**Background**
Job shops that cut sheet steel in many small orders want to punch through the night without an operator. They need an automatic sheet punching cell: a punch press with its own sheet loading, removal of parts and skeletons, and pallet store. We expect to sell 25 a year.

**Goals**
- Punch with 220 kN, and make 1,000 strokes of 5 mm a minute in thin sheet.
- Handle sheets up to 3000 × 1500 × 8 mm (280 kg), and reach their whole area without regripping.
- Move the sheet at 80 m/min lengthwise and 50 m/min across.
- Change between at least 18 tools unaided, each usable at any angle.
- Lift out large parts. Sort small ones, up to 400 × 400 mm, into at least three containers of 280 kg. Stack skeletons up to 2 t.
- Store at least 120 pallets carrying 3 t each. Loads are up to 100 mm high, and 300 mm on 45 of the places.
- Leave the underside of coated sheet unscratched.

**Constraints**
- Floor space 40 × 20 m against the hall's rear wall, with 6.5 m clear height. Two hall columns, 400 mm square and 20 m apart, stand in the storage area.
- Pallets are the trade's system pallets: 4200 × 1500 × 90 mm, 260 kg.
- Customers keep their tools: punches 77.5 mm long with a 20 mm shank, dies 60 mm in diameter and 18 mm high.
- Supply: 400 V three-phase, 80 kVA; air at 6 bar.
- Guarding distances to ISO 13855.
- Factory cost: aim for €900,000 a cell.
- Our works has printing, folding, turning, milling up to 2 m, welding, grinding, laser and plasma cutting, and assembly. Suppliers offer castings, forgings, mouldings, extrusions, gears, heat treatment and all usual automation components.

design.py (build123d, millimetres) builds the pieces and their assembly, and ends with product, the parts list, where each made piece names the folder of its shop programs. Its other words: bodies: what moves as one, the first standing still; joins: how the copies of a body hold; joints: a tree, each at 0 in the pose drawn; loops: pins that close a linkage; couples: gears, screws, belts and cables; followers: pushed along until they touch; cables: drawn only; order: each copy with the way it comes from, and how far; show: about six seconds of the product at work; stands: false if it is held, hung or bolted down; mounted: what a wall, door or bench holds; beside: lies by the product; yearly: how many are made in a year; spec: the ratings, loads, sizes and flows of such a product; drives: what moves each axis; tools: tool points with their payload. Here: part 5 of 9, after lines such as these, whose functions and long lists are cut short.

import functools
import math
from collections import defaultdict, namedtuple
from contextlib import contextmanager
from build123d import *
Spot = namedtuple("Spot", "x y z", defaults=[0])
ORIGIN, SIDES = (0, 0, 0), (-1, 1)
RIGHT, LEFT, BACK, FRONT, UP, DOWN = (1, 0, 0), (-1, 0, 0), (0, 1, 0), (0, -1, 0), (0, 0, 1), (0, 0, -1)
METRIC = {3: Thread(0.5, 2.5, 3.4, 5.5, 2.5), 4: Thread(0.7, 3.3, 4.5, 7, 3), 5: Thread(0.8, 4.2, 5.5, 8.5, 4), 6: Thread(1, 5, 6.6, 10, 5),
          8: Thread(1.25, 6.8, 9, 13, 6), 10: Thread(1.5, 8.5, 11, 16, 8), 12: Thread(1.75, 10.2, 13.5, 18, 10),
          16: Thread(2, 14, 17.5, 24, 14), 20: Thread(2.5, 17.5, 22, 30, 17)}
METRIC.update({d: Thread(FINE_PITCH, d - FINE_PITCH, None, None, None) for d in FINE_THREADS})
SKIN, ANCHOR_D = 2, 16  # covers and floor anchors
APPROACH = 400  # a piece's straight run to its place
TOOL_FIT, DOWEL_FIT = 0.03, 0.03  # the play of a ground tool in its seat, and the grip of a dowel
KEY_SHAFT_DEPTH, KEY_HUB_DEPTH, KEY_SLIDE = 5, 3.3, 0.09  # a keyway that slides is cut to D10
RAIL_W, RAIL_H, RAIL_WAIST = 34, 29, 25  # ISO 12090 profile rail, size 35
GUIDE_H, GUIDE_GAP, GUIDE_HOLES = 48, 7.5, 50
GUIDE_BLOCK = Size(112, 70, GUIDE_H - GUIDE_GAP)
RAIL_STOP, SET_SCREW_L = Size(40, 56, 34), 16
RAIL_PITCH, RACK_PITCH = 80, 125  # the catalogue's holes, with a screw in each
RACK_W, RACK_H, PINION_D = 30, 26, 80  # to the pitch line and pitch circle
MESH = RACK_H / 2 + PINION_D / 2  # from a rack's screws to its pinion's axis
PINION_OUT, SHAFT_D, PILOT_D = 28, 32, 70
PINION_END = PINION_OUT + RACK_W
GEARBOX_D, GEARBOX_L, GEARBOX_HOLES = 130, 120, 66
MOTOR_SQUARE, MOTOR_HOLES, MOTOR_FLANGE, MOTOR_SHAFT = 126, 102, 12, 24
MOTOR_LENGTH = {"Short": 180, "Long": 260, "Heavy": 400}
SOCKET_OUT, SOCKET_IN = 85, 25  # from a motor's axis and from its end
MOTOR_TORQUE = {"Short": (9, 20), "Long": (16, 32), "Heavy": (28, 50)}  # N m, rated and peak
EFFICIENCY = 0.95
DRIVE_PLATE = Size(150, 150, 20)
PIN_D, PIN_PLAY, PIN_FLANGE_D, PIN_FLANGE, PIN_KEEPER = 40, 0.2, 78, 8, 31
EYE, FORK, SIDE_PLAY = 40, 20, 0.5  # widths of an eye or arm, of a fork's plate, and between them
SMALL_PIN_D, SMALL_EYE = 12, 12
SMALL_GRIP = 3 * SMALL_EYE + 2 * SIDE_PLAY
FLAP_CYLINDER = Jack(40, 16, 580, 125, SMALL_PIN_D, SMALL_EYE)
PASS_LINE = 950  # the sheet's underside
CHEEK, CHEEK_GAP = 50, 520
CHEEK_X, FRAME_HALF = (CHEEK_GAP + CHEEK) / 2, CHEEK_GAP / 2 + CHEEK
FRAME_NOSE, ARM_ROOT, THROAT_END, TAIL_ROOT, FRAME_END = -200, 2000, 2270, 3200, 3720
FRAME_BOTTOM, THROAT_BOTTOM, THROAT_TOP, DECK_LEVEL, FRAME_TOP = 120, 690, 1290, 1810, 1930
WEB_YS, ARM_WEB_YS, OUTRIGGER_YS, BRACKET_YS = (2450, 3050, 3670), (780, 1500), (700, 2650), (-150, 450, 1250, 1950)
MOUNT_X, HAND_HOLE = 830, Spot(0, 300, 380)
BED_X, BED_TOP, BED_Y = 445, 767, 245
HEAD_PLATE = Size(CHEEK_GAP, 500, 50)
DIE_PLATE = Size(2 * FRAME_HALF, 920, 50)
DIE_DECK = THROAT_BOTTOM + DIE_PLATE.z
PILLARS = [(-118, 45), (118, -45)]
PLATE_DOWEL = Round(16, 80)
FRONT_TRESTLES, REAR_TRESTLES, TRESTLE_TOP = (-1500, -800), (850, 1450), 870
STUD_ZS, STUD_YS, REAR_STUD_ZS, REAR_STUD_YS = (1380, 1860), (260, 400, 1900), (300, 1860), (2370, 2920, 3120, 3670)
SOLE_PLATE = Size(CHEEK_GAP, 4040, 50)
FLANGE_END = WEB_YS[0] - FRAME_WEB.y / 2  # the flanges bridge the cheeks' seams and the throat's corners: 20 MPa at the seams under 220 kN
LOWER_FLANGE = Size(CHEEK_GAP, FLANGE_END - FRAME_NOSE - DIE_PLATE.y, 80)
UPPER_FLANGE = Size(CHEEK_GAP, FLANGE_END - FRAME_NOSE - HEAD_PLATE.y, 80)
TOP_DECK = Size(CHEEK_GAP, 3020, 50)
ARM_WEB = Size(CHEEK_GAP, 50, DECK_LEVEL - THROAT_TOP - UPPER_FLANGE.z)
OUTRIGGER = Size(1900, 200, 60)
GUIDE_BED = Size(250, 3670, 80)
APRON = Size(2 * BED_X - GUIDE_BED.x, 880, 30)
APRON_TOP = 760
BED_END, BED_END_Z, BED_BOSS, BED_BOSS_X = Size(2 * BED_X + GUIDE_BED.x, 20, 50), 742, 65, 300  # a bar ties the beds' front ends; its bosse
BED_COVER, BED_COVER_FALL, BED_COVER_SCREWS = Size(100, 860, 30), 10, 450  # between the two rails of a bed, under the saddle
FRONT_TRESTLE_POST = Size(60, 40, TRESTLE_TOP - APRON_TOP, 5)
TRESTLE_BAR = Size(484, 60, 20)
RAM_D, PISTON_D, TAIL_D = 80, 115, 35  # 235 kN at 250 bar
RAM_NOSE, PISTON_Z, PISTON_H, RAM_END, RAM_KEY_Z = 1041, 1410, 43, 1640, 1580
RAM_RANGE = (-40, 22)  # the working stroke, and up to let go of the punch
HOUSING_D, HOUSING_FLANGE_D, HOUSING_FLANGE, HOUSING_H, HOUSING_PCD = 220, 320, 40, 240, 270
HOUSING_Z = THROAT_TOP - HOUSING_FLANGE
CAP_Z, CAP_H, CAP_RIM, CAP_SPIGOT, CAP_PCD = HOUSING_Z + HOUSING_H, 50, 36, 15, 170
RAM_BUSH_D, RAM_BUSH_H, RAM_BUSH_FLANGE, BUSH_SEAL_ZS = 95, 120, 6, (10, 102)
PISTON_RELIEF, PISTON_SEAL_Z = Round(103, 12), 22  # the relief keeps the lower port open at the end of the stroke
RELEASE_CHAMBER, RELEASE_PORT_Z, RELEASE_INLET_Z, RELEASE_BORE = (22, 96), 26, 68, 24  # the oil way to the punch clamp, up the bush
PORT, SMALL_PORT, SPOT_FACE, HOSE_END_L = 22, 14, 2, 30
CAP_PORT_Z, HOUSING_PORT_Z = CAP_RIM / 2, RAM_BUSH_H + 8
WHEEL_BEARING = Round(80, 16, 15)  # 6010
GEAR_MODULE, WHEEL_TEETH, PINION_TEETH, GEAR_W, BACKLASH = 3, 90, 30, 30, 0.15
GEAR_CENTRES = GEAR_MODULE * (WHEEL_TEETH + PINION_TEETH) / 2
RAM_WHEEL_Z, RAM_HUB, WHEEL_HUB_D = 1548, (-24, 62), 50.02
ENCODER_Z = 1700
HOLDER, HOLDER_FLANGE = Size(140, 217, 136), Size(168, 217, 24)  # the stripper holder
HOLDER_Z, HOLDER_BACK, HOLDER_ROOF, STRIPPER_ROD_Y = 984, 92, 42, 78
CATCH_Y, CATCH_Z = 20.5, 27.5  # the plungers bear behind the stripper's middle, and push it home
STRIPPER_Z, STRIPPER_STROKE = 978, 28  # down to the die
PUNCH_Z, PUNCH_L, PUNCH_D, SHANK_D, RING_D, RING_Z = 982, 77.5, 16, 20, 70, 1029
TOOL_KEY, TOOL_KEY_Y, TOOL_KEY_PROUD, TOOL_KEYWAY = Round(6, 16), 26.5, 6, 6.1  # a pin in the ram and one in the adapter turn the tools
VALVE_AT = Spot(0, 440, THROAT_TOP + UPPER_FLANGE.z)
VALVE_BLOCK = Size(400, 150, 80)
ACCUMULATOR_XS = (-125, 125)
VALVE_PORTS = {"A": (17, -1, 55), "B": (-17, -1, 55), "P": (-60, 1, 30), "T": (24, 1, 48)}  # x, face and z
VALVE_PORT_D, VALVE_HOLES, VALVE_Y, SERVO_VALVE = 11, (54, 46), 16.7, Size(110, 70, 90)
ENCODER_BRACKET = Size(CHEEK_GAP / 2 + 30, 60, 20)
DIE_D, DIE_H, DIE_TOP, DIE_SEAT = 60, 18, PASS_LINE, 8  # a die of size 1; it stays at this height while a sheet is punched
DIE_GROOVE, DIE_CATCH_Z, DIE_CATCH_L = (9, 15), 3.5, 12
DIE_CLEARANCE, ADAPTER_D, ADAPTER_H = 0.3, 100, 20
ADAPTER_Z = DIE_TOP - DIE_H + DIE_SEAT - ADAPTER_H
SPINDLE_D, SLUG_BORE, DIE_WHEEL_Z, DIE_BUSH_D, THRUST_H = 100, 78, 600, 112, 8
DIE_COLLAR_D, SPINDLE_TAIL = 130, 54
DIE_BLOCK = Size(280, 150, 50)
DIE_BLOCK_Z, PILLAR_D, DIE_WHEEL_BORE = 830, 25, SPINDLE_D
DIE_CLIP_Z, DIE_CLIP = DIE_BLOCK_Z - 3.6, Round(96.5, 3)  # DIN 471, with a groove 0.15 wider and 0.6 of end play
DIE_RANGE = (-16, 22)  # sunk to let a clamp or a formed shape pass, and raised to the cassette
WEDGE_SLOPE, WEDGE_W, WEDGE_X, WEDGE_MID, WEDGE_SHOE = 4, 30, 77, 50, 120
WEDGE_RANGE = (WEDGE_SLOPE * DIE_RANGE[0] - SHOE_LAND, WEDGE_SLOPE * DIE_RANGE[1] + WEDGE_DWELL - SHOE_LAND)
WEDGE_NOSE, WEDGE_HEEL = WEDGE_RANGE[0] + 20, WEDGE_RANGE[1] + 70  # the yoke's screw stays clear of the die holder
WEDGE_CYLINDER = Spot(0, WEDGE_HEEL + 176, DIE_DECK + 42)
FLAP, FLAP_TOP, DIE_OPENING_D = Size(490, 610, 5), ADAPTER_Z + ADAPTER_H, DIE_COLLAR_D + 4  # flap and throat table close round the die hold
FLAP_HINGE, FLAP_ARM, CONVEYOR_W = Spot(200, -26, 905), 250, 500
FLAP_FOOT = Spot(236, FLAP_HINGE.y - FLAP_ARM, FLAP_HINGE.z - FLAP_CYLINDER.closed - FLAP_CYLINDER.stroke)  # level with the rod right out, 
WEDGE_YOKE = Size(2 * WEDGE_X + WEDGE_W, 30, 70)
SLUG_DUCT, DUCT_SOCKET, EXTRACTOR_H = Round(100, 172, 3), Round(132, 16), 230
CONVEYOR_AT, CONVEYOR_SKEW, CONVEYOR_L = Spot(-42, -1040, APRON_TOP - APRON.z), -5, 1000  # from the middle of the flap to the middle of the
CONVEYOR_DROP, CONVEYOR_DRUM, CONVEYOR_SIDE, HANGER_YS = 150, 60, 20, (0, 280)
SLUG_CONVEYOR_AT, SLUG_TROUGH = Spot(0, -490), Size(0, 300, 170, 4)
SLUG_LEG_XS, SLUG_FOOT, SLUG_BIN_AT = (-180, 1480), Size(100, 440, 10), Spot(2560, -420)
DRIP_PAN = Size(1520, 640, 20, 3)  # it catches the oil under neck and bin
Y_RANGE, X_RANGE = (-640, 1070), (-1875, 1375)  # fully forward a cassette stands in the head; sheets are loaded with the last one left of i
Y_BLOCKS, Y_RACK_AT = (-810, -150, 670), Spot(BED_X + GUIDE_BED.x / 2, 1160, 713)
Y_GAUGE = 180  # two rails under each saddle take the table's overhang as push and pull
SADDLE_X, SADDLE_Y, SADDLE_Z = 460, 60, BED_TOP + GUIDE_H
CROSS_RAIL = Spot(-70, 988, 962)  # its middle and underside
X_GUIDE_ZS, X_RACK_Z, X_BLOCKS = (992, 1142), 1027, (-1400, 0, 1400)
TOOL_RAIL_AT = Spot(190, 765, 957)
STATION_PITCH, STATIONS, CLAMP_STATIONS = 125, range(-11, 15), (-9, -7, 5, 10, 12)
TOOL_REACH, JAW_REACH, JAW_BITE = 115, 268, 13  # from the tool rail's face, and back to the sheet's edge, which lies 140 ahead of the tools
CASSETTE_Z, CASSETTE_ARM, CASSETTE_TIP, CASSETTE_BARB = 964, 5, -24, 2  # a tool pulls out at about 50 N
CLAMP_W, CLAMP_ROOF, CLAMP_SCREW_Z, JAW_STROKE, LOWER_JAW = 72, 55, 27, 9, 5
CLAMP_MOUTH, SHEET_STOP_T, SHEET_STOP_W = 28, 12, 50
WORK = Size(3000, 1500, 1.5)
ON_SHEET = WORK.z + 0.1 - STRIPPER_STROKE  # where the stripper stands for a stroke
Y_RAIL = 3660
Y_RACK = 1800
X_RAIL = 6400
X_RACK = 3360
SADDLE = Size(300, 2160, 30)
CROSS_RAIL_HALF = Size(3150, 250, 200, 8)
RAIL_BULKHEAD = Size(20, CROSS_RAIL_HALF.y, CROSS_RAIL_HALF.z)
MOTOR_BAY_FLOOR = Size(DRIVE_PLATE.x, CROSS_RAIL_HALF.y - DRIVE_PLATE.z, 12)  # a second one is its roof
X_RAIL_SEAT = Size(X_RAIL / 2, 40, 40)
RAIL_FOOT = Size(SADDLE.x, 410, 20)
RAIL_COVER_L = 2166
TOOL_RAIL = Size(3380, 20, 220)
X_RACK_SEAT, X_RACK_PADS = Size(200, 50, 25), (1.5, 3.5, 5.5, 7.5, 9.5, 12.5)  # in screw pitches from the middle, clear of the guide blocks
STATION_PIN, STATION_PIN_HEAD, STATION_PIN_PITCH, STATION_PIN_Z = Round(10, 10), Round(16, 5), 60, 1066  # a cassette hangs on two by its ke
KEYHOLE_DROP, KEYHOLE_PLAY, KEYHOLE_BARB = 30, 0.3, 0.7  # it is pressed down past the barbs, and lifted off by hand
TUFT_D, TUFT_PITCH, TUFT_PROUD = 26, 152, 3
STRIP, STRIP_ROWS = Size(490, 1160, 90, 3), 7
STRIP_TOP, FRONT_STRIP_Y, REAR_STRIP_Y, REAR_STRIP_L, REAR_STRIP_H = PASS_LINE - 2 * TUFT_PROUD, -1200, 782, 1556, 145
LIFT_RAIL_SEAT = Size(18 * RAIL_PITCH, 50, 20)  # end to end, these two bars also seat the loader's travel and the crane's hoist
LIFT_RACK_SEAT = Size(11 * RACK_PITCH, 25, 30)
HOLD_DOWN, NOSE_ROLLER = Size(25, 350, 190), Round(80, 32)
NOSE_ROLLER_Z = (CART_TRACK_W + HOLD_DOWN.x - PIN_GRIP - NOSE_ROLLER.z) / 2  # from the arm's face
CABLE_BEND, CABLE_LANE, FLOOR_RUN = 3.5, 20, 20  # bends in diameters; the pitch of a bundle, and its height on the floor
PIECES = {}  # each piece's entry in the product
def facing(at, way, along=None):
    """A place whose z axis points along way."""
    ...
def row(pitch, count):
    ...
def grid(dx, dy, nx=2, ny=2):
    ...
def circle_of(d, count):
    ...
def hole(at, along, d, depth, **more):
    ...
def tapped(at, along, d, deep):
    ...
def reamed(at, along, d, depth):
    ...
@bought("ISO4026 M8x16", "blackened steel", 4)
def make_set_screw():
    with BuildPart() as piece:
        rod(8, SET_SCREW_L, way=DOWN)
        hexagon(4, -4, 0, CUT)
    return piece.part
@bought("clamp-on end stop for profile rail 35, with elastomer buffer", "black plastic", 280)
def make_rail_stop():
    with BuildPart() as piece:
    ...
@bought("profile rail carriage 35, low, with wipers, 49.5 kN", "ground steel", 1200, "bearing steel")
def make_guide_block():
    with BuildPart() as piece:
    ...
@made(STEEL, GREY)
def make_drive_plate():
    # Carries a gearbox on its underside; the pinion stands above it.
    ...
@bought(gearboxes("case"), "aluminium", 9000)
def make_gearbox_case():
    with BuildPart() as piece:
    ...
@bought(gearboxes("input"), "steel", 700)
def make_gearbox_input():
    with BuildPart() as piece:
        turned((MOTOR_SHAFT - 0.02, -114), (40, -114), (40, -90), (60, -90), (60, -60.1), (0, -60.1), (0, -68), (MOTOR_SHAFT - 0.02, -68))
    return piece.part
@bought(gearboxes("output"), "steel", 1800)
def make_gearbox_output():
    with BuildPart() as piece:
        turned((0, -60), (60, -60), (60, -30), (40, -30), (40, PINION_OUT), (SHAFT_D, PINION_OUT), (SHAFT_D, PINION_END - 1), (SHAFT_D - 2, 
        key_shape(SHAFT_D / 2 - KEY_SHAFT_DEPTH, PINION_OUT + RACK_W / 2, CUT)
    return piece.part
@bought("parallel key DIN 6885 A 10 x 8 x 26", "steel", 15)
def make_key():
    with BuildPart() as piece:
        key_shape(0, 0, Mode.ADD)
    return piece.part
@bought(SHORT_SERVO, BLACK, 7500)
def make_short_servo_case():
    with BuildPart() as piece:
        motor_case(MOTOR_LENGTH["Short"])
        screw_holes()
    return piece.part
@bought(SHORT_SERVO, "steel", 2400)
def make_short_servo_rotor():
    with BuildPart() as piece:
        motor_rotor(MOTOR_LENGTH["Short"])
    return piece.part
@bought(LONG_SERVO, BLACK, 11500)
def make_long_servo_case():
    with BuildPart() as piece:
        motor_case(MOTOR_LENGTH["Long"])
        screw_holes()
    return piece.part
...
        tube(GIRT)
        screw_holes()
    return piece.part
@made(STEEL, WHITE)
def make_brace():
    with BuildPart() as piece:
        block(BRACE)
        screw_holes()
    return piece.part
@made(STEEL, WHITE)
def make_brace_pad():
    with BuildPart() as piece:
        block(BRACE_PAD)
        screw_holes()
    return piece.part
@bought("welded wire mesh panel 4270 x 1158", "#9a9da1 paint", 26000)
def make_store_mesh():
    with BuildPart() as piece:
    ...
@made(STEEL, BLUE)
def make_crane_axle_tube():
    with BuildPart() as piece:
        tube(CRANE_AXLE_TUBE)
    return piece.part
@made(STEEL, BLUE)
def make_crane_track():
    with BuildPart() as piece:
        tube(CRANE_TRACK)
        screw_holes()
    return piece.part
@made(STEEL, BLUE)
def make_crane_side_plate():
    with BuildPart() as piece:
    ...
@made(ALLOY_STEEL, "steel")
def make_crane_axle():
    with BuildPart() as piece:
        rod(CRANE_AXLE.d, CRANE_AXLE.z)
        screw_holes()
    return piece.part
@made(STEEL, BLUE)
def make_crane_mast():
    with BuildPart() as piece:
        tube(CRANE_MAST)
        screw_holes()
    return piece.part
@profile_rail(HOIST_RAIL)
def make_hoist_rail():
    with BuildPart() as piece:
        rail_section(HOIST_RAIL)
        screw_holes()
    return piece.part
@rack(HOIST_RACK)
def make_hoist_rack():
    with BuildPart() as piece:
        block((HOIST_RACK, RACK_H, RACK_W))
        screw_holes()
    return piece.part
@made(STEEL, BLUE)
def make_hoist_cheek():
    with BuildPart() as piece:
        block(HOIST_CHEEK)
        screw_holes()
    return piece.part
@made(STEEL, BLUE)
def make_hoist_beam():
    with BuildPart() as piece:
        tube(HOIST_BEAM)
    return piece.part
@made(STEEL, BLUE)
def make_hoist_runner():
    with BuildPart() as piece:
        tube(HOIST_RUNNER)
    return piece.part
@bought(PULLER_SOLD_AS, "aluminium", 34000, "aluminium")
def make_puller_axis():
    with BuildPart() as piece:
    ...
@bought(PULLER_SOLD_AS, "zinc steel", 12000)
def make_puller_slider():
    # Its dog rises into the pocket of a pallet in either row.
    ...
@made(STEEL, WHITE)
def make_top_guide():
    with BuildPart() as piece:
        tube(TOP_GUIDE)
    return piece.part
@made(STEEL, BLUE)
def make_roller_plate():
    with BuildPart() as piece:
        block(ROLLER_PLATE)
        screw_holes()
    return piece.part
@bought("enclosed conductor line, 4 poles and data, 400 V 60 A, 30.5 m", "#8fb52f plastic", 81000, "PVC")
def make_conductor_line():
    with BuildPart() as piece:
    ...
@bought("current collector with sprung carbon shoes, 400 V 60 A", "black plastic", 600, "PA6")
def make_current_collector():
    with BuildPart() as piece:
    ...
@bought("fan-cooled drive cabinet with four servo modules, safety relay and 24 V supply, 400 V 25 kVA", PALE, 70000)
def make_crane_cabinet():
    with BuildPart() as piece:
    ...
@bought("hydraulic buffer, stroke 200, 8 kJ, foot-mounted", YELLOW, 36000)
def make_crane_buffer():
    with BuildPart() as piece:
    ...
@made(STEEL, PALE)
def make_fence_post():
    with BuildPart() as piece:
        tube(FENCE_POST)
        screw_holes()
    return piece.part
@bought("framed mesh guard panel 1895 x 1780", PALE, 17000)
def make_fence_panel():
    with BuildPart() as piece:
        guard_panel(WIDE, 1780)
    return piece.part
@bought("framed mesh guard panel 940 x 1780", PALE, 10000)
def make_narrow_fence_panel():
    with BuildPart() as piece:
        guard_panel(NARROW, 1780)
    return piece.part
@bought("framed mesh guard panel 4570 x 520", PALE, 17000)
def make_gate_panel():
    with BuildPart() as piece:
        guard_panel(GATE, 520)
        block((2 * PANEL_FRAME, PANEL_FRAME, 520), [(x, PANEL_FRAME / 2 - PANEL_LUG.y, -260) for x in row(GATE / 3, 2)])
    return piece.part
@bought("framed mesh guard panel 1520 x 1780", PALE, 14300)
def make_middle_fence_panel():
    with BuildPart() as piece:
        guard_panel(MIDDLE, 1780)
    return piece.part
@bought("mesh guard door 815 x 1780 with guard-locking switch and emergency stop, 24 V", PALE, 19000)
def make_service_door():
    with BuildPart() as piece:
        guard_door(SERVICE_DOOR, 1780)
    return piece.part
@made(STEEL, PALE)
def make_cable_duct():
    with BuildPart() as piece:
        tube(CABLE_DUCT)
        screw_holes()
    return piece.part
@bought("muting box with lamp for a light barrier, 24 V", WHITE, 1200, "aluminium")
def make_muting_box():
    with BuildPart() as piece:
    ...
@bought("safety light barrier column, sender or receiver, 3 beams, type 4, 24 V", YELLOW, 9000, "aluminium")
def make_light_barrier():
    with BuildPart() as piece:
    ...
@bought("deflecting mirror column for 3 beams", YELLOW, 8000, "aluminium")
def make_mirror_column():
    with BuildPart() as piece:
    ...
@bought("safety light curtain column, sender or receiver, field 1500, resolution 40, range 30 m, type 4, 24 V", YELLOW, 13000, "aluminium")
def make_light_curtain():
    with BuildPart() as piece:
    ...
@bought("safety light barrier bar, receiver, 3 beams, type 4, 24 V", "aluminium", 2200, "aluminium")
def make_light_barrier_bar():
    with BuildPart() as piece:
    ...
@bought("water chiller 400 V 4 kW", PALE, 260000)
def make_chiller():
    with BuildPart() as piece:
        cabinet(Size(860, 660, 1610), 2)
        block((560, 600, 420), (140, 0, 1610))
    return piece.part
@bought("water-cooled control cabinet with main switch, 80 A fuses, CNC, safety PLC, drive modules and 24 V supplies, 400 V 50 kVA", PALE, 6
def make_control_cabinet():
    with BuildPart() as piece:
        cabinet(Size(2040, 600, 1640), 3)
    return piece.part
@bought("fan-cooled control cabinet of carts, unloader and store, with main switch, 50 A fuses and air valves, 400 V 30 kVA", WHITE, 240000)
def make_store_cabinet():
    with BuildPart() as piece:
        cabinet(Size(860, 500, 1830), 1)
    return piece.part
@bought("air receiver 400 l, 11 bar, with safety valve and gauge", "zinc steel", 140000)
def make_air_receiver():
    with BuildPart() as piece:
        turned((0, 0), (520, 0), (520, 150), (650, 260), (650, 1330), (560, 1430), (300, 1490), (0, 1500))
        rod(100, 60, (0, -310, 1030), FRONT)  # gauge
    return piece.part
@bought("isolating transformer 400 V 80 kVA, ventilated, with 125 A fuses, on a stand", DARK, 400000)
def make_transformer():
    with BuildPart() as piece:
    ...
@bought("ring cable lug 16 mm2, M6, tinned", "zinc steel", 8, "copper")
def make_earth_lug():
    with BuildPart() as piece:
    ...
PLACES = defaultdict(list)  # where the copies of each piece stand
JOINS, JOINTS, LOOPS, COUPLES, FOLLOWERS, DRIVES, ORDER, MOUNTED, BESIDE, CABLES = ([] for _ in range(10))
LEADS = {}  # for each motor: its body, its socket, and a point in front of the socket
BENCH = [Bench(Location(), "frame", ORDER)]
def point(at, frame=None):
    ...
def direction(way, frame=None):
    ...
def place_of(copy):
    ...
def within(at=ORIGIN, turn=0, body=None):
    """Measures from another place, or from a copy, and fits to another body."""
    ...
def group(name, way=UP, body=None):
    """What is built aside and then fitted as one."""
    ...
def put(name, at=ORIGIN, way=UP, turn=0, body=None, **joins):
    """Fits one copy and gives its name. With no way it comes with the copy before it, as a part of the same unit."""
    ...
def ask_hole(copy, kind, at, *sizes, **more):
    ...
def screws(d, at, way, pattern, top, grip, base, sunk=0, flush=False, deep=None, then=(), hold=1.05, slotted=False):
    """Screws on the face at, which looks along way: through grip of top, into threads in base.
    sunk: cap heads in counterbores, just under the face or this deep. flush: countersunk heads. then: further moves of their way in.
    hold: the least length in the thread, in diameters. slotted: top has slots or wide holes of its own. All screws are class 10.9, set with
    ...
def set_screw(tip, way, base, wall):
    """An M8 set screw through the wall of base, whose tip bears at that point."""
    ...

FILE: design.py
def anchors(foot, thick, pattern, then=()):
    """Holds a foot to the hall's floor."""
    MOUNTED.append(foot)
    name = f"Anchor for {thick} mm"
    PIECES[name] = {"bought": f"concrete screw anchor {ANCHOR_D} x {thick + 120}, hexagon flange head", "material": "steel", "finish": "zinc steel"}
    with within(foot):
        for x, y in pattern:
            MOUNTED.append(put(name, (x, y, thick), [(0, 0, thick + 2), *then]))
            ask_hole(foot, hole, (x, y, thick), METRIC[ANCHOR_D].clear, thick + 0.5)


def joint(name, kind, on, at, axis, span=None, **more):
    """A joint moves the body of its own name."""
    limits = {"range": [round(v, 2) for v in span]} if span else {}
    JOINTS.append({"name": name, "type": kind, "on": on, "moves": name, "at": point(at), "axis": direction(axis), **limits, **more})


def drive(name, by, rated, peak, speed, brake=True):
    DRIVES.append({"joint": name, "by": list(by), "rated": round(rated), "peak": round(peak), "speed": speed, "brake": brake})


def copies(name, part):
    return [place * part for place in PLACES[name]]


def on(copy, *at):
    """A point of a copy, from the piece's own coordinates."""
    return Spot(*point(at, place_of(copy)))


to = dict  # a leg of a cable, to a new x, y or z


def cable(kind, *way):
    """Lays a cable through points and legs, with round corners. A body's name holds for what follows it."""
    d, finish = kind
    body, here, bodies, corners = "frame", None, [], []
    for step in way:
        if isinstance(step, str):
            body = step
        else:
            here = here._replace(**step) if isinstance(step, dict) else Spot(*step)
            if not corners or (Vector(*here) - corners[-1]).length > 0.1:
                bodies.append(body)
                corners.append(Vector(*here))
    through = []
    for k, (a, b) in enumerate(zip(corners, corners[1:])):
        along, bends = (b - a).normalized(), (k > 0, k < len(corners) - 2)
        r = min(CABLE_BEND * d, 0.9 * (b - a).length / max(1, sum(bends)))
        for holder, at in ((bodies[k], a + along * r * bends[0]), (bodies[k + 1], b - along * r * bends[1])):
            through.append([holder, [round(v, 1) for v in at], [round(v, 4) for v in along]])
    CABLES.append({"d": d, "finish": finish, "through": through})


# ---------------------------------------------------------------- assembly: screws, guides, racks and servo drives

def screw_row(bar, length, thick, pitch, seats):
    """Screws a rail or rack down at every hole. seats: one copy, or {copy: its length} for several in a line."""
    # The welded frames are too large for the mill, so their seats are scraped to a straightedge after welding
    spots = row(pitch, int((length - 40) / pitch) + 1)
    with within(bar):
        for seat, seat_l in (seats if isinstance(seats, dict) else {seats: math.inf}).items():
            middle = (place_of(bar).inverse() * place_of(seat)).position.X
            screws(8, (0, 0, thick), UP, [(x, 0) for x in spots if abs(x - middle) < seat_l / 2], bar, thick, seat, sunk=True, deep=23)


def seated(kind, length, at, holder):
    """Welds seat bars under a rail or rack that is to lie along the place's x. holder: a copy, or a function that gives it for an x."""
    size = {"rail": LIFT_RAIL_SEAT, "rack": LIFT_RACK_SEAT}[kind]
    with within(at):
        bars = [put(f"Lift {kind} seat", (x, 0, 0), weld=holder(point((x, 0, 0))[0]) if callable(holder) else holder) for x in row(size.x, round(length / size.x))]
    return length, at * Pos(0, 0, size.z), dict.fromkeys(bars, size.x)


def lay_rail(name, length, at, seats):
    with within(at):
        rail = put(name)
    screw_row(rail, length, RAIL_H, RAIL_PITCH, seats)
    return rail


def lay_rack(name, length, at, seats):
    """Its screws stand along the pinion's axis, so that the play in their holes sets the mesh by 0.5 each way."""
    with within(at):
        bar = put(name)
    screw_row(bar, length, RACK_W, RACK_PITCH, seats)
    return bar


def rail_stops(rail, length, stations, span):
    """Buffers that the outer blocks meet at both ends of their run."""
    with within(rail):
        for s, x in zip(SIDES, (min(stations) + min(span), max(stations) + max(span))):
            x += s * (GUIDE_BLOCK.x + RAIL_STOP.x) / 2
            stop = put("Rail stop", (x, 0, 0), [(s * (length / 2 + 25) - x, 0, 0)])
            set_screw((x, 0, RAIL_H), UP, stop, GUIDE_GAP + RAIL_STOP.z - RAIL_H)


def guide(name, length, at, seats, stations, body, span=None):
    """A profile rail along the place's x, its blocks, slid on from the end, and their stops."""
    rail = lay_rail(name, length, at, seats)
    with within(rail):
        blocks = [put("Guide block", (x, 0, 0), [(length / 2 - x + 60, 0, 0)], body=body) for x in sorted(stations)]
    if span:
        rail_stops(rail, length, stations, span)
    return blocks


def screw_to_blocks(carrier, thick, blocks):
    for guide_block in blocks:
        with within(guide_block):
            screws(8, (0, 0, GUIDE_H + thick), UP, grid(GUIDE_HOLES, GUIDE_HOLES), carrier, thick, guide_block, flush=True, deep=13)


def servo(name, seat, size, ratio, pinion="Rack pinion", pinion_turn=0):
    """Gearbox, motor and keyed pinion on a drive plate. Gives the pinion, the motor's two parts and the torques at the pinion."""
    on, shaft, rotor = BENCH[-1].body, f"{name} pinion", f"{name} rotor"
    with within(seat):
        with group("servo drive", DOWN):
            case = put(f"Gearbox {ratio} to 1 case")
            sun = put(f"Gearbox {ratio} to 1 input", way=None, body=rotor)
            output = put(f"Gearbox {ratio} to 1 output", way=None, turn=pinion_turn, body=shaft)
            motor = [put(f"{size} servo case", (0, 0, -GEARBOX_L), DOWN), put(f"{size} servo rotor", (0, 0, -GEARBOX_L), None, body=rotor, press=sun)]
            screws(8, (0, 0, -GEARBOX_L - MOTOR_FLANGE), DOWN, grid(MOTOR_HOLES, MOTOR_HOLES), motor[0], MOTOR_FLANGE, case)
            with within(turn=pinion_turn):
                put("Key", (SHAFT_D / 2 - KEY_SHAFT_DEPTH, 0, PINION_OUT + RACK_W / 2), RIGHT, body=shaft)
        screws(10, (0, 0, DRIVE_PLATE.z), UP, grid(GEARBOX_HOLES, GEARBOX_HOLES), seat, DRIVE_PLATE.z, case, sunk=True)
        wheel = put(pinion, (0, 0, PINION_OUT), turn=pinion_turn, body=shaft, press=output)
        LEADS[name] = [on, *(point((0, SOCKET_OUT + y, SOCKET_IN - GEARBOX_L - MOTOR_LENGTH[size])) for y in (0, 70))]
        joint(shaft, "hinge", on, ORIGIN, UP)
        joint(rotor, "hinge", on, (0, 0, -GEARBOX_L), UP)
    COUPLES.append({"follows": rotor, "drive": shaft, "ratio": ratio, "between": [sun, output], "unit": True})
    return wheel, motor, [t * ratio * EFFICIENCY for t in MOTOR_TORQUE[size]]


def rack_drive(axis, way, speed, meshes, rack_moves=False):
    """Couples pinions to their racks. meshes: {servo's name: (what servo gave, rack)}."""
    for name, ((pinion, motor, torques), bar) in meshes.items():
        rim = Vector(direction(UP, place_of(pinion))).cross(place_of(bar).position - place_of(pinion).position)
        sense = math.copysign(1, rim.dot(Vector(direction(way)))) * (1 if rack_moves else -1)
        COUPLES.insert(0, {"follows": f"{name} pinion", "drive": axis, "ratio": sense * 360 / (math.pi * PINION_D), "between": [pinion, bar], "unit": True})
    drive(axis, motor, *(len(meshes) * t * 2000 / PINION_D for t in torques), speed)


# ---------------------------------------------------------------- assembly: pivots and cylinders

def pin(at, way, holder, body, kind="Pivot pin", then=()):
    """A flanged pin, screwed to the face of its holder."""
    with within(facing(at, way), body=body):
        copy = put(kind, way=[(0, 0, 130), *then])
        if kind == "Flap pin":
            screws(5, (0, 0, 5), UP, [(13, 0)], copy, 5, holder, deep=SMALL_EYE + 2)
        else:
            screws(8, (0, 0, PIN_FLANGE), UP, [(PIN_KEEPER, 0)], copy, PIN_FLANGE, holder, deep=FORK + 3, then=[(0, 0, 80)])
    return copy


def nose_roller(axle):
    with within(axle):
        put("Nose roller", (0, 0, NOSE_ROLLER_Z))
        put("Circlip", (0, 0, NOSE_ROLLER_Z + NOSE_ROLLER.z + SIDE_PLAY / 2), snap=axle)


def cylinder(name, kind, x, foot, head, on, pushes, span=None, way=UP):
    """A cylinder between two pins that lie along x; foot and head are their (y, z)."""
    lean = math.degrees(math.atan2(foot[0] - head[0], head[1] - foot[1]))
    parts = [put(f"{kind} barrel", (x, *foot), way, (lean, 0, 0), f"{name} barrel"), put(f"{kind} rod", (x, *head), None, (lean, 0, 0), name)]
    joint(f"{name} barrel", "hinge", on, (x, *foot), RIGHT)
    with within(parts[0]):
        joint(name, "slide", f"{name} barrel", (0, 0, 150), UP, span)
    LOOPS.append({"between": [name, pushes], "at": point((x, *head)), "axis": direction(RIGHT)})
    return parts


# ---------------------------------------------------------------- assembly: C-frame of the press

def build_frame():
    """The welded C-frame on its mounts. Gives the copies that other units are screwed to."""
    found = defaultdict(dict)
    mounts = {(s, y): put("Levelling mount", (s * MOUNT_X, y, 0)) for s in SIDES for y in OUTRIGGER_YS}
    MOUNTED.extend(mounts.values())  # weight and their pads hold them to the floor, not bolts
    floor, arm_y, bed_under = FRAME_BOTTOM + SOLE_PLATE.z, (FRAME_NOSE + ARM_ROOT) / 2, BED_TOP - GUIDE_BED.z
    with group("C-frame"):
        sole = found["sole"] = put("Sole plate", (0, FRAME_END - SOLE_PLATE.y / 2, FRAME_BOTTOM))
        webs = [put("Frame web", (0, y, floor), weld=sole) for y in WEB_YS]
        low_webs = [put("Arm web", (0, y, floor), weld=sole) for y in ARM_WEB_YS]
        lower = put("Lower flange", (0, FLANGE_END - LOWER_FLANGE.y / 2, THROAT_BOTTOM - LOWER_FLANGE.z), weld=[*low_webs, webs[0]])
        deck = put("Top deck", (0, FRAME_END - TOP_DECK.y / 2, DECK_LEVEL), weld=webs)
        high_webs = [put("Arm web", (0, y, DECK_LEVEL - ARM_WEB.z), LEFT, weld=deck) for y in ARM_WEB_YS]
        upper = found["upper flange"] = put("Upper flange", (0, FLANGE_END - UPPER_FLANGE.y / 2, THROAT_TOP), LEFT, weld=[*high_webs, webs[0]])
        found["head plate"] = put("Head plate", (0, 0, THROAT_TOP), FRONT, weld=upper)
        for s in SIDES:
            out, x = (s, 0, 0), s * CHEEK_X
            low = found["low cheek"][s] = put("Lower arm cheek", (x, arm_y, FRAME_BOTTOM), out, weld=[sole, lower])
            high = found["high cheek"][s] = put("Upper arm cheek", (x, arm_y, THROAT_TOP), out, weld=[upper, deck, found["head plate"]])
            throat = put("Throat cheek", (x, ARM_ROOT, FRAME_BOTTOM), out, weld=[low, high, sole, deck, webs[0], lower, upper])
            tail = put("Tail cheek", (x, (TAIL_ROOT + FRAME_END) / 2, FRAME_BOTTOM), out, weld=[throat, sole, deck, webs[-1]])
            brackets = [put("Bed bracket", (s * FRAME_HALF, y, bed_under), out, 90 - 90 * s, weld=low) for y in BRACKET_YS]
            bed = found["bed"][s] = put("Guide bed", (s * BED_X, BED_Y, bed_under), out, weld=brackets)
            put("Bed rib", (s * BED_X, BRACKET_YS[0] - 15, bed_under), FRONT, weld=[bed, brackets[0]])
            for y, z in [(y, z) for y in STUD_YS for z in STUD_ZS] + [(y, z) for y in REAR_STUD_YS for z in REAR_STUD_ZS]:
                cheek = high if y < ARM_ROOT else throat if y < TAIL_ROOT else tail
                found["stud"][s, y, z] = put("Cover stud", facing((s * FRAME_HALF, y, z), out), out, weld=cheek)
            for z in STUD_ZS:
                found["nose stud"][s, z] = put("Nose stud", facing((x, FRAME_NOSE, z), FRONT), FRONT, weld=high)
        with group("die plate", [(0, -1200, 0)]):
            found["die plate"] = put("Die plate", (0, 0, THROAT_BOTTOM))
            found["flap post"] = {s: put("Flap post", (s * FLAP_HINGE.x, FLAP_HINGE.y, FLAP_HINGE.z), weld=found["die plate"]) for s in SIDES}
        for s, low in found["low cheek"].items():
            screws(20, (s * CHEEK_X, FRAME_NOSE + DIE_PLATE.y / 2, DIE_DECK), UP, grid(0, 270, ny=4), found["die plate"], DIE_PLATE.z, low)
            with within((s * CHEEK_X, FRAME_NOSE + DIE_PLATE.y / 2, DIE_DECK)):
                put("Plate dowel", (0, 0, -PLATE_DOWEL.z), press=[found["die plate"], low])
                ask_hole(found["die plate"], reamed, ORIGIN, PLATE_DOWEL.d, DIE_PLATE.z + 2)
                ask_hole(low, reamed, (0, 0, -DIE_PLATE.z), PLATE_DOWEL.d, PLATE_DOWEL.z - DIE_PLATE.z + 2)
        apron = found["apron"] = put("Apron", (0, BED_Y - GUIDE_BED.y / 2 + APRON.y / 2, APRON_TOP - APRON.z), weld=found["bed"].values())
        for y in REAR_TRESTLES[::-1] + FRONT_TRESTLES[::-1]:
            z, base, way = (THROAT_BOTTOM, lower, [(0, 0, 100), (2000, 0, 0)]) if y > 0 else (APRON_TOP, apron, UP)
            found["trestle"][y] = put("Trestle bar", (0, y, z + FRONT_TRESTLE_POST.z), LEFT, weld=put("Front trestle post", (0, y, z), way, weld=base))
        found["flap foot"] = [put("Flap lug", FLAP_FOOT._replace(x=FLAP_FOOT.x - x), FRONT, weld=sole) for x in (SMALL_GRIP - SMALL_EYE, 0)][-1]
        outriggers = {y: put("Outrigger", (0, y, FRAME_BOTTOM - OUTRIGGER.z), DOWN, weld=sole) for y in OUTRIGGER_YS}
    for (s, y), mount in mounts.items():
        screws(20, (s * MOUNT_X, y, FRAME_BOTTOM), UP, [(0, 0)], outriggers[y], OUTRIGGER.z, mount, hold=1)
    return found


# ---------------------------------------------------------------- assembly: punching head

def rotation_drive(name, at, way, cheek, pinion, path):
    """A servo drive beside the punch axis. Its pinion shows a gap to the wheel's tooth."""
    with group("rotation drive", path):
        seat = put("Rotation plate", facing(at, way))
        wheel, motor, torques = servo(name, seat, "Short", 4, pinion, 180 / PINION_TEETH)
    screws(10, (FRAME_HALF, 0, at[2] + way[2] * DRIVE_PLATE.z / 2), RIGHT, grid(120, 0), cheek, CHEEK, seat)
    drive(name, motor, *(t * WHEEL_TEETH / PINION_TEETH for t in torques), 1980)
    return wheel


def tool_pair(at, way, **joins):
    """A punch pressed into its alignment ring."""
    with group("punch", way):
        punch = put("Punch", (*at, PUNCH_Z), **{k: v for k, v in joins.items() if k == "clamp"})
        put("Alignment ring", (*at, RING_Z), press=punch, **{k: v for k, v in joins.items() if k == "snap"})


def build_stripper(housing):
    rods = []
    for y in row(2 * STRIPPER_ROD_Y, 2):
        case = put("Stripper barrel", (0, y, HOUSING_Z), [(0, 0, -50), (-2000, 0, 0)])
        rods.append(put("Stripper rod", (0, y, HOLDER_Z + HOLDER.z), None, body="stripper"))
        with within(facing((0, y, HOUSING_Z), DOWN)):
            ask_hole(housing, tapped, ORIGIN, 24, 30)
    joint("stripper", "slide", "frame", (0, STRIPPER_ROD_Y, HOUSING_Z - 100), UP, (-STRIPPER_STROKE, 0))
    drive("stripper", [case, rods[-1]], 18800, 18800, 400, False)
    with within(body="stripper"):
        holder = put("Stripper holder", (0, 0, HOLDER_Z), LEFT)
        for y, piston in zip(row(2 * STRIPPER_ROD_Y, 2), rods):
            screws(10, (0, y, HOLDER_Z + HOLDER.z - HOLDER_ROOF), DOWN, [(0, 0)], holder, HOLDER_ROOF, piston, hold=2, then=[(0, -4 * y, 0), (-2000, 0, 0)])
        nose = Spot(0, HOLDER_BACK - HOLDER.y, HOLDER_Z + HOLDER.z - HOLDER_ROOF / 2)
        screws(5, (0, nose.y - 30, nose.z), FRONT, [(0, 0)], put("Spray nozzle", nose, FRONT), 30, holder, sunk=24)
    put("Stripper", (0, 0, STRIPPER_Z), [(0, 300, 0), (-2000, 0, 0)], body="stripper")
    for s in SIDES:
        put("Stripper catch", facing((s * HOLDER.x / 2, CATCH_Y, HOLDER_Z + CATCH_Z), (s, 0, 0)), (s, 0, 0), body="stripper")


def build_head(frame):
    with group("head housing", [(0, 0, -230), (0, -2500, 0)]):
        housing = put("Head housing", (0, 0, HOUSING_Z))
        put("Ram bush", (0, 0, HOUSING_Z), press=housing)
        for z, way in zip(BUSH_SEAL_ZS, (DOWN, UP)):
            put("Ram seal", (0, 0, HOUSING_Z + z), way)
        put("Small hose end", facing((SPOT_FACE - HOUSING_FLANGE_D / 2, 0, HOUSING_Z + RELEASE_PORT_Z), LEFT), LEFT)
    screws(16, (0, 0, HOUSING_Z), DOWN, circle_of(HOUSING_PCD, 8), housing, HOUSING_FLANGE, frame["head plate"], deep=HEAD_PLATE.z + 4)
    build_stripper(housing)
    with group("ram", [(0, 0, 1000)], "ram"):
        ram = put("Ram", (0, 0, RAM_NOSE))
        put("Piston seal", (0, 0, PISTON_Z + PISTON_SEAL_Z))
        sleeve = put("Punch collet", (0, 0, RAM_NOSE), None, press=put("Punch clamp", (0, 0, RAM_NOSE), DOWN, press=ram))
        put("Tool key", (0, -TOOL_KEY_Y, RAM_NOSE - TOOL_KEY_PROUD), DOWN, press=ram)
        tool_pair((0, 0), DOWN, clamp=sleeve)
    with group("cylinder cap"):
        cap = put("Cylinder cap", (0, 0, CAP_Z))
        put("Tail seal", (0, 0, CAP_Z - 10), DOWN)
        put("Piston seal", (0, 0, CAP_Z - 10), DOWN)
        put("Wheel bearing outer ring", (0, 0, CAP_Z + CAP_H - WHEEL_BEARING.z), press=cap)
        inner = put("Wheel bearing inner ring", (0, 0, CAP_Z + CAP_H - WHEEL_BEARING.z), None, body="punch turn")
    screws(16, (0, 0, CAP_Z + CAP_RIM), UP, circle_of(CAP_PCD, 8), cap, CAP_RIM, housing)
    put("Key", (TAIL_D / 2 - KEY_SHAFT_DEPTH, 0, RAM_KEY_Z), [(20, 0, 0), (0, 0, 500)], body="ram", press=ram)
    wheel = put("Ram wheel", (0, 0, RAM_WHEEL_Z), body="punch turn", press=inner)
    put("Position magnet", (0, 0, RAM_END), body="ram")
    for z in (CAP_Z + CAP_PORT_Z, HOUSING_Z + HOUSING_PORT_Z):
        put("Hose end", facing((0, HOUSING_D / 2 - SPOT_FACE, z), BACK), [(0, 70, 0), (0, 0, 700)])
    joint("punch turn", "hinge", "frame", (0, 0, CAP_Z + CAP_H), UP)
    joint("ram", "slide", "punch turn", (0, 0, RAM_KEY_Z), UP, RAM_RANGE, after={"stripper": ON_SHEET})
    drive("ram", [housing, ram], 220000, 235000, 400)  # the accumulators give this speed; the pump keeps up 1200 nibbling strokes of 5 a minute
    DRIVES[-1]["with"] = "punch turn"  # the piston turns in its cylinder
    pinion = rotation_drive("punch turn", (GEAR_CENTRES, 0, RAM_WHEEL_Z + PINION_END), DOWN, frame["high cheek"][1], "Ram pinion", UP)
    COUPLES.insert(0, {"follows": "punch turn pinion", "drive": "punch turn", "ratio": WHEEL_TEETH / PINION_TEETH, "between": [pinion, wheel]})
    bracket = put("Encoder bracket", ((ENCODER_BRACKET.x - CHEEK_GAP) / 2, 0, ENCODER_Z))
    screws(10, (-FRAME_HALF, 0, ENCODER_Z + ENCODER_BRACKET.z / 2), LEFT, grid(34, 0), frame["high cheek"][-1], CHEEK, bracket)
    put("Ram encoder", (0, 0, ENCODER_Z + ENCODER_BRACKET.z))
    ask_hole(bracket, tapped, (0, 0, ENCODER_Z + ENCODER_BRACKET.z), 18, ENCODER_BRACKET.z + 5)

    with within(VALVE_AT):
        with group("valve block"):
            manifold = put("Valve block")
            for s in SIDES:
                put("Gallery plug", facing((s * VALVE_BLOCK.x / 2, 0, 30), (s, 0, 0)), (s, 0, 0))
            with within((0, VALVE_Y, VALVE_BLOCK.z)):
                screws(6, (0, 0, SERVO_VALVE.z), UP, grid(*VALVE_HOLES), put("Servo valve"), SERVO_VALVE.z, manifold, sunk=82)
            for x, s, z in VALVE_PORTS.values():
                put("Hose end", facing((x, s * VALVE_BLOCK.y / 2, z), (0, s, 0)), (0, s, 0))
            for x in ACCUMULATOR_XS:
                put("Accumulator", (x, 0, VALVE_BLOCK.z))
        screws(12, (0, 0, VALVE_BLOCK.z), UP, grid(360, 114), manifold, VALVE_BLOCK.z, frame["upper flange"], sunk=50, then=[(0, 0, 600)])


# ---------------------------------------------------------------- assembly: die station and parts flap

def build_die_station(frame):
    for x, y in PILLARS:
        put("Guide pillar", (x, y, DIE_DECK), [(0, 0, 100), (0, -500, 0), (-2000, 0, 0)], press=frame["die plate"])
    yoke_back = WEDGE_HEEL + WEDGE_YOKE.y
    with group("wedge drive", [(0, 0, 220), (-2000, 0, 0)], "die wedge"):
        case = put("Wedge barrel", WEDGE_CYLINDER, body="frame")
        piston = put("Wedge rod", (0, yoke_back, WEDGE_CYLINDER.z), None)
        yoke = put("Wedge yoke", (0, WEDGE_HEEL + WEDGE_YOKE.y / 2, WEDGE_CYLINDER.z - WEDGE_YOKE.z / 2), FRONT)
        screws(12, (0, WEDGE_HEEL, WEDGE_CYLINDER.z), FRONT, [(0, 0)], yoke, WEDGE_YOKE.y, piston)
        for s in SIDES:
            wedge = put("Wedge", (s * WEDGE_X, 0, DIE_DECK), FRONT)
            screws(12, (s * WEDGE_X, yoke_back, WEDGE_CYLINDER.z + 5), BACK, grid(0, 30), yoke, WEDGE_YOKE.y, wedge)
    screws(12, (0, WEDGE_CYLINDER.y + 165, DIE_DECK + 16), UP, grid(104, 280), case, 16, frame["die plate"], then=[(0, 0, 80)])
    with group("die block", [(0, 0, 320), (0, -500, 0), (-2000, 0, 0)], "die lift"):
        carrier = put("Die block", (0, 0, DIE_BLOCK_Z))
        put("Die bush", (0, 0, DIE_BLOCK_Z), press=carrier)
        for s in SIDES:
            shoe = put("Counter wedge", (s * WEDGE_X, 0, DIE_DECK), DOWN)
            screws(8, (s * WEDGE_X, 0, DIE_BLOCK_Z + DIE_BLOCK.z), UP, grid(0, 64), carrier, DIE_BLOCK.z, shoe, sunk=30)
        with within(body="die turn"):
            holder = put("Die holder", (0, 0, DIE_WHEEL_Z))
            for z in (DIE_CLIP_Z, DIE_WHEEL_Z + GEAR_W):
                put("Die holder circlip", (0, 0, z), DOWN, snap=holder)
            put("Key", (DIE_WHEEL_BORE / 2 - KEY_SHAFT_DEPTH, 0, DIE_WHEEL_Z + GEAR_W / 2), RIGHT)
            with group("die seat"), within((0, 0, DIE_TOP - DIE_H)):
                adapter = put("Die adapter", (0, 0, DIE_SEAT - ADAPTER_H))
                put("Tool key", (0, -TOOL_KEY_Y, TOOL_KEY_PROUD - TOOL_KEY.z), press=adapter)
                put("Die")
                for s in SIDES:  # they hold the die down with 50 N, and let go when it hangs in a cassette
                    put("Die catch", facing((s * (DIE_D / 2 + DIE_CATCH_L), 0, DIE_CATCH_Z), (s, 0, 0)), (s, 0, 0))
            set_screw((0, -(ADAPTER_D - TOOL_FIT) / 2, ADAPTER_Z + 9), FRONT, holder, SET_SCREW_L)
    under_the_tail = [(0, 0, -SPINDLE_TAIL - GEAR_W - 10), (0, -2500, 0)]
    wheel = put("Die wheel", (0, 0, DIE_WHEEL_Z), under_the_tail, body="die turn")
    put("Die holder circlip", (0, 0, DIE_WHEEL_Z - DIE_CLIP.z), under_the_tail, body="die turn", snap=holder)
    joint("die wedge", "slide", "frame", WEDGE_CYLINDER, FRONT, WEDGE_RANGE)
    joint("die lift", "slide", "frame", (*PILLARS[0], DIE_BLOCK_Z), UP, DIE_RANGE)
    joint("die turn", "hinge", "die lift", (0, 0, DIE_BLOCK_Z), UP)
    drive("die wedge", [case, piston], 39000, 39000, 160)  # on 20 l/min
    FOLLOWERS.append({"joint": "die lift", "between": [shoe, wedge], "toward": -1})
    pinion = rotation_drive("die turn", (GEAR_CENTRES, 0, DIE_WHEEL_Z + DIE_RANGE[0] - PINION_OUT), UP, frame["low cheek"][1], "Die pinion", [(0, 0, -60), (-80, 0, 0), (0, -2500, 0)])
    COUPLES.insert(0, {"follows": "die turn pinion", "drive": "die turn", "ratio": -WHEEL_TEETH / PINION_TEETH, "between": [pinion, wheel]})
    floor = FRAME_BOTTOM + SOLE_PLATE.z
    duct = put("Slug duct", (0, 0, floor + EXTRACTOR_H), [(0, 0, -40), (0, -2500, 0)])
    extractor = put("Slug extractor", (0, 0, floor), FRONT)
    BENCH[-1].steps[-1]["aside"] = {duct: [0, 0, DUCT_SOCKET.z + 1]}  # the duct is held up the spindle's tail, and then dropped into the socket
    set_screw((0, -SLUG_DUCT.d / 2, floor + EXTRACTOR_H + DUCT_SOCKET.z / 2), FRONT, extractor, SET_SCREW_L)
    screws(8, (0, -172, floor + 10), UP, grid(140, 0), extractor, 10, frame["sole"])


def build_flap(frame):
    step, head = SMALL_EYE + SIDE_PLAY, (FLAP_FOOT.y, FLAP_HINGE.z)
    with group("flap", [(0, -200, 0), (0, 0, 80), (0, -2500, 0)], "flap"):
        leaf = put("Flap", (0, -FLAP.y / 2, FLAP_TOP - FLAP.z))
        for s in SIDES:
            put("Flap lug", (s * (FLAP_HINGE.x - step), FLAP_HINGE.y, FLAP_HINGE.z), DOWN, (0, 180, 0), weld=leaf)
        horn = [put("Flap lug", (FLAP_FOOT.x - x, *head), DOWN, (0, 180, 0), weld=leaf) for x in (2 * step, 0)][-1]
    for s in SIDES:
        pin((s * (FLAP_HINGE.x + SMALL_EYE / 2), FLAP_HINGE.y, FLAP_HINGE.z), (s, 0, 0), frame["flap post"][s], "frame", "Flap pin")
    joint("flap", "hinge", "frame", FLAP_HINGE, RIGHT)
    parts = cylinder("flap stroke", "Flap", FLAP_FOOT.x - step, FLAP_FOOT[1:], head, "frame", "flap", (-FLAP_CYLINDER.stroke, 0), [(0, -250, 0), (0, 0, -170), (-60, 0, 0)])
    drive("flap stroke", parts, 750, 750, 300, False)
    pin((FLAP_FOOT.x + SMALL_EYE / 2, *FLAP_FOOT[1:]), RIGHT, frame["flap foot"], "frame", "Flap pin")
    pin((FLAP_FOOT.x + SMALL_EYE / 2, *head), RIGHT, horn, "flap", "Flap pin")
    with within(CONVEYOR_AT, CONVEYOR_SKEW):
        conveyor = put("Parts conveyor", way=[(0, 0, -60), (0, -APPROACH, 0)])
        screws(8, (0, 0, APRON.z), UP, [(x, y) for x in row(CONVEYOR_W + CONVEYOR_SIDE, 2) for y in HANGER_YS], frame["apron"], APRON.z, conveyor, flush=True)


def build_slug_conveyor():
    with within(SLUG_CONVEYOR_AT):
        trough = put("Slug conveyor", way=[(3000, 0, 0)])
        put("Slug belt", way=None)
    anchors(trough, SLUG_FOOT.z, [(x, -SLUG_FOOT.y / 2 + 30) for x in SLUG_LEG_XS], [(0, -2500, 0)])
    with within(SLUG_BIN_AT._replace(z=DRIP_PAN.wall)), group("slug bin", [(0, 0, DRIP_PAN.z), (0, 2400, 0)]):
        JOINS.extend([leg, trough, "rests"] for leg in parts_bin())


# ---------------------------------------------------------------- assembly: Y axis, cross rail and tool rail

def sheet_clamp(name, at, turn, holder, thick, heights):
    """A clamp, screwed from behind to the bar that carries it. Gives its body and jaw."""
    with within(at, turn):
        with group("sheet clamp", FRONT):
            body = put("Clamp body")
            stop = put("Sheet stop", (0, JAW_BITE - JAW_REACH, 0), FRONT)
            screws(5, (0, JAW_BITE - JAW_REACH, CLAMP_MOUTH / 2), FRONT, grid(30, 0), stop, SHEET_STOP_T, body, sunk=True)
            jaw = put("Clamp jaw", (0, -JAW_REACH, WORK.z), FRONT, body=name)
            parts = [put("Clamp barrel", (0, -JAW_REACH, CLAMP_ROOF)), put("Clamp rod", (0, -JAW_REACH, WORK.z + 12), None, body=name)]
        screws(8, (0, thick, 0), BACK, [(x, -z) for x in row(26, 2) for z in heights], holder, thick, body, sunk=thick - TOOL_RAIL.y, flush=thick == TOOL_RAIL.y, deep=13)
        joint(name, "slide", BENCH[-1].body, (0, -JAW_REACH, CLAMP_ROOF), UP, (-WORK.z, JAW_STROKE))
    drive(name, parts, 8000, 8000, 50, False)
    return body, jaw

def build_coordinate_guide(frame):
    saddles, meshes, saddle_top, bed_front = {}, {}, SADDLE_Z + SADDLE.z, BED_Y - GUIDE_BED.y / 2
    joint("press y", "slide", "frame", (BED_X, Y_BLOCKS[1], SADDLE_Z), BACK, Y_RANGE)
    for s, name in zip(SIDES, ("y left", "y right")):
        out = (s, 0, 0)
        blocks = []
        for x, span in zip(row(Y_GAUGE, 2), (None, [-y for y in Y_RANGE])):
            blocks += guide("Y rail", Y_RAIL, facing((s * (BED_X + x), BED_Y, BED_TOP), UP, FRONT), frame["bed"][s], [BED_Y - y for y in Y_BLOCKS], "press y", span)
        with within((s * BED_X, bed_front + BED_COVER.y / 2, BED_TOP), 90 - 90 * s):
            screws(5, (BED_COVER.x / 2 - 9, 0, SKIN), UP, grid(0, BED_COVER_SCREWS), put("Bed cover"), SKIN, frame["bed"][s])
        bar = lay_rack("Y rack", Y_RACK, facing((s * Y_RACK_AT.x, *Y_RACK_AT[1:]), out), frame["bed"][s])
        with within(body="press y"):
            with group("saddle", out):
                saddles[s] = put("Saddle", (s * SADDLE_X, SADDLE_Y, SADDLE_Z))
                at = (s * (SADDLE_X + SADDLE.x / 2 + DRIVE_PLATE.z), Y_RACK_AT.y - sum(Y_RANGE) / 2, Y_RACK_AT.z + MESH)
                meshes[name] = servo(name, put("Drive plate", facing(at, (-s, 0, 0), (0, 0, s)), out, weld=saddles[s]), "Long", 10), bar
            screw_to_blocks(saddles[s], SADDLE.z, blocks)
    rack_drive("press y", BACK, 1000, meshes)
    end = put("Bed end", (0, bed_front - BED_END.y / 2, BED_END_Z), FRONT)
    for s, bed in frame["bed"].items():
        screws(12, (s * BED_X, bed_front - BED_END.y, BED_END_Z), FRONT, [(0, 0)], end, BED_END.y, bed)

    face, top, bay = CROSS_RAIL.y - CROSS_RAIL_HALF.y / 2, CROSS_RAIL.z + CROSS_RAIL_HALF.z, DRIVE_PLATE.x / 2
    foot_y = SADDLE_Y + (SADDLE.y - RAIL_FOOT.y) / 2
    with within(body="press y"):
        with group("cross rail", [(0, 0, 105), (-7000, 0, 0)]):
            with within((CROSS_RAIL.x, 0, 0)):
                floor = put("Motor bay floor", (0, CROSS_RAIL.y - DRIVE_PLATE.z / 2, CROSS_RAIL.z))
                walls = [put("Rail bulkhead", (s * (bay + RAIL_BULKHEAD.x / 2), *CROSS_RAIL[1:]), weld=floor) for s in SIDES]
                seat = put("Drive plate", facing((0, face + DRIVE_PLATE.z, X_RACK_Z + MESH), FRONT, UP), weld=walls)
                put("Motor bay floor", (0, CROSS_RAIL.y + DRIVE_PLATE.z / 2, top - MOTOR_BAY_FLOOR.z), weld=walls)
                halves = {s: put("Cross rail half", (s * (bay + RAIL_BULKHEAD.x + CROSS_RAIL_HALF.x / 2), *CROSS_RAIL[1:]), weld=wall) for s, wall in zip(SIDES, walls)}
                seats = {z: {put("X rail seat", (s * X_RAIL_SEAT.x / 2, face - X_RAIL_SEAT.y / 2, z - X_RAIL_SEAT.z / 2), FRONT, weld=halves[s]): X_RAIL_SEAT.x for s in SIDES} for z in X_GUIDE_ZS}
            feet = {}
            for s in SIDES:
                riser = put("Rail riser", (s * SADDLE_X, CROSS_RAIL.y, saddle_top + RAIL_FOOT.z), DOWN, weld=halves[s])
                feet[s] = put("Rail foot", (s * SADDLE_X, foot_y, saddle_top), DOWN, weld=riser)
            x_servo = servo("press x", seat, "Long", 10)
            rails = [lay_rail("X rail", X_RAIL, facing((CROSS_RAIL.x, face - X_RAIL_SEAT.y, z), FRONT), seats[z]) for z in X_GUIDE_ZS]
        for s in SIDES:
            screws(12, (s * SADDLE_X, foot_y, saddle_top + RAIL_FOOT.z), UP, grid(140, 370), feet[s], RAIL_FOOT.z, saddles[s], deep=34, hold=2)

    joint("press x", "slide", "press y", (TOOL_RAIL_AT.x, TOOL_RAIL_AT.y, X_GUIDE_ZS[0]), RIGHT, X_RANGE)
    front, back = TOOL_RAIL_AT.y - TOOL_RAIL.y / 2, TOOL_RAIL_AT.y + TOOL_RAIL.y / 2
    with within(body="press x"):
        with group("tool rail", [(-6000, 0, 0)]):
            carrier = put("Tool rail", TOOL_RAIL_AT)
            pads = {put("X rack seat", (TOOL_RAIL_AT.x + s * k * RACK_PITCH, back + X_RACK_SEAT.y / 2, X_RACK_Z - X_RACK_SEAT.z / 2), BACK, weld=carrier): X_RACK_SEAT.x
                    for k in X_RACK_PADS for s in SIDES}
            blocks = [put("Guide block", facing((TOOL_RAIL_AT.x + x, back + GUIDE_H, z), FRONT), BACK) for x in X_BLOCKS for z in X_GUIDE_ZS]
            screw_to_blocks(carrier, TOOL_RAIL.y, blocks)
            bar = lay_rack("X rack", X_RACK, facing((TOOL_RAIL_AT.x, back + X_RACK_SEAT.y, X_RACK_Z), BACK), pads)
            clamps = [sheet_clamp(f"clamp {n}", (k * STATION_PITCH, front, PASS_LINE), 0, carrier, TOOL_RAIL.y, (CLAMP_SCREW_Z, 118)) for n, k in enumerate(CLAMP_STATIONS, 1)]
        with within(body="press y"):
            rail_stops(rails[1], X_RAIL, [TOOL_RAIL_AT.x - CROSS_RAIL.x + x for x in X_BLOCKS], X_RANGE)
        for k in (k for k in STATIONS if k not in CLAMP_STATIONS):
            at, pins = (k * STATION_PITCH, front - TOOL_REACH), []
            with within(facing((at[0], front, STATION_PIN_Z), FRONT)):
                for x in row(STATION_PIN_PITCH, 2):
                    pins.append(put("Station pin", (x, 0, 0), None if pins else [(0, 0, 16), (0, 70, 0)]))
                    ask_hole(carrier, tapped, (x, 0, 0), 8, 23)
            aside = [(0, -JAW_REACH - 80, 0), (-6000, 0, 0)]
            cassette = put("Cassette", (*at, CASSETTE_Z), [(0, 0, KEYHOLE_DROP), *aside], snap=pins)
            if k:  # the tools of station 0 are in the head
                put("Die", (*at, DIE_TOP - DIE_H + DIE_RANGE[1]), aside, snap=cassette)
                with group("punch and stripper", aside):
                    put("Stripper", (*at, STRIPPER_Z), snap=cassette)
                    tool_pair(at, UP, snap=cassette)
    rack_drive("press x", RIGHT, 1667, {"press x": (x_servo, bar)}, rack_moves=True)
    with within((CROSS_RAIL.x, CROSS_RAIL.y, top), body="press y"):
        for x in row(RAIL_COVER_L, 3):
            cover = put("Rail cover", (x, 0, 0), [(0, 0, 70), (-8000, 0, 0)])
            for dx in row(1600, 2):
                screws(6, (x + dx, 0, SKIN), UP, [(0, 0)], cover, SKIN, halves[math.copysign(1, x + dx)], deep=12)
    return saddles, clamps


# ---------------------------------------------------------------- assembly: tables

def fit_brushes(kind, at, skin, pattern, sheet):
    with within(at):
        screws(3, (0, 0, sheet), UP, pattern, skin, sheet, put(f"{kind} brush plate", way=DOWN), flush=True, deep=10, hold=2.3)


def build_centre_tables(frame):
    for name, y, trestles, way in (("Throat table", REAR_STRIP_Y, REAR_TRESTLES, [(0, 120, 0), (0, 0, 100), (-2000, 0, 0)]), ("Front table", FRONT_STRIP_Y, FRONT_TRESTLES, UP)):
        with group("centre table", way):
            top = STRIP_TOP - TUFT_PROUD * (y > 0)  # the clamps' lower jaws pass over the throat table
            strip = put(name, (0, y, top))
            for k, dy in enumerate(row(TUFT_PITCH, STRIP_ROWS)):
                fit_brushes("Centre", Pos(0, y + dy, top - STRIP.wall) * Rot(0, 0, 180 * k), strip, grid(STRIP.x - 130, 0), STRIP.wall)
        for s in SIDES:
            for bar in map(frame["trestle"].get, trestles):
                screws(6, on(bar, s * STRIP.x / 2, 0, TRESTLE_BAR.z / 2), (s, 0, 0), [(0, 0)], strip, STRIP.wall, bar)
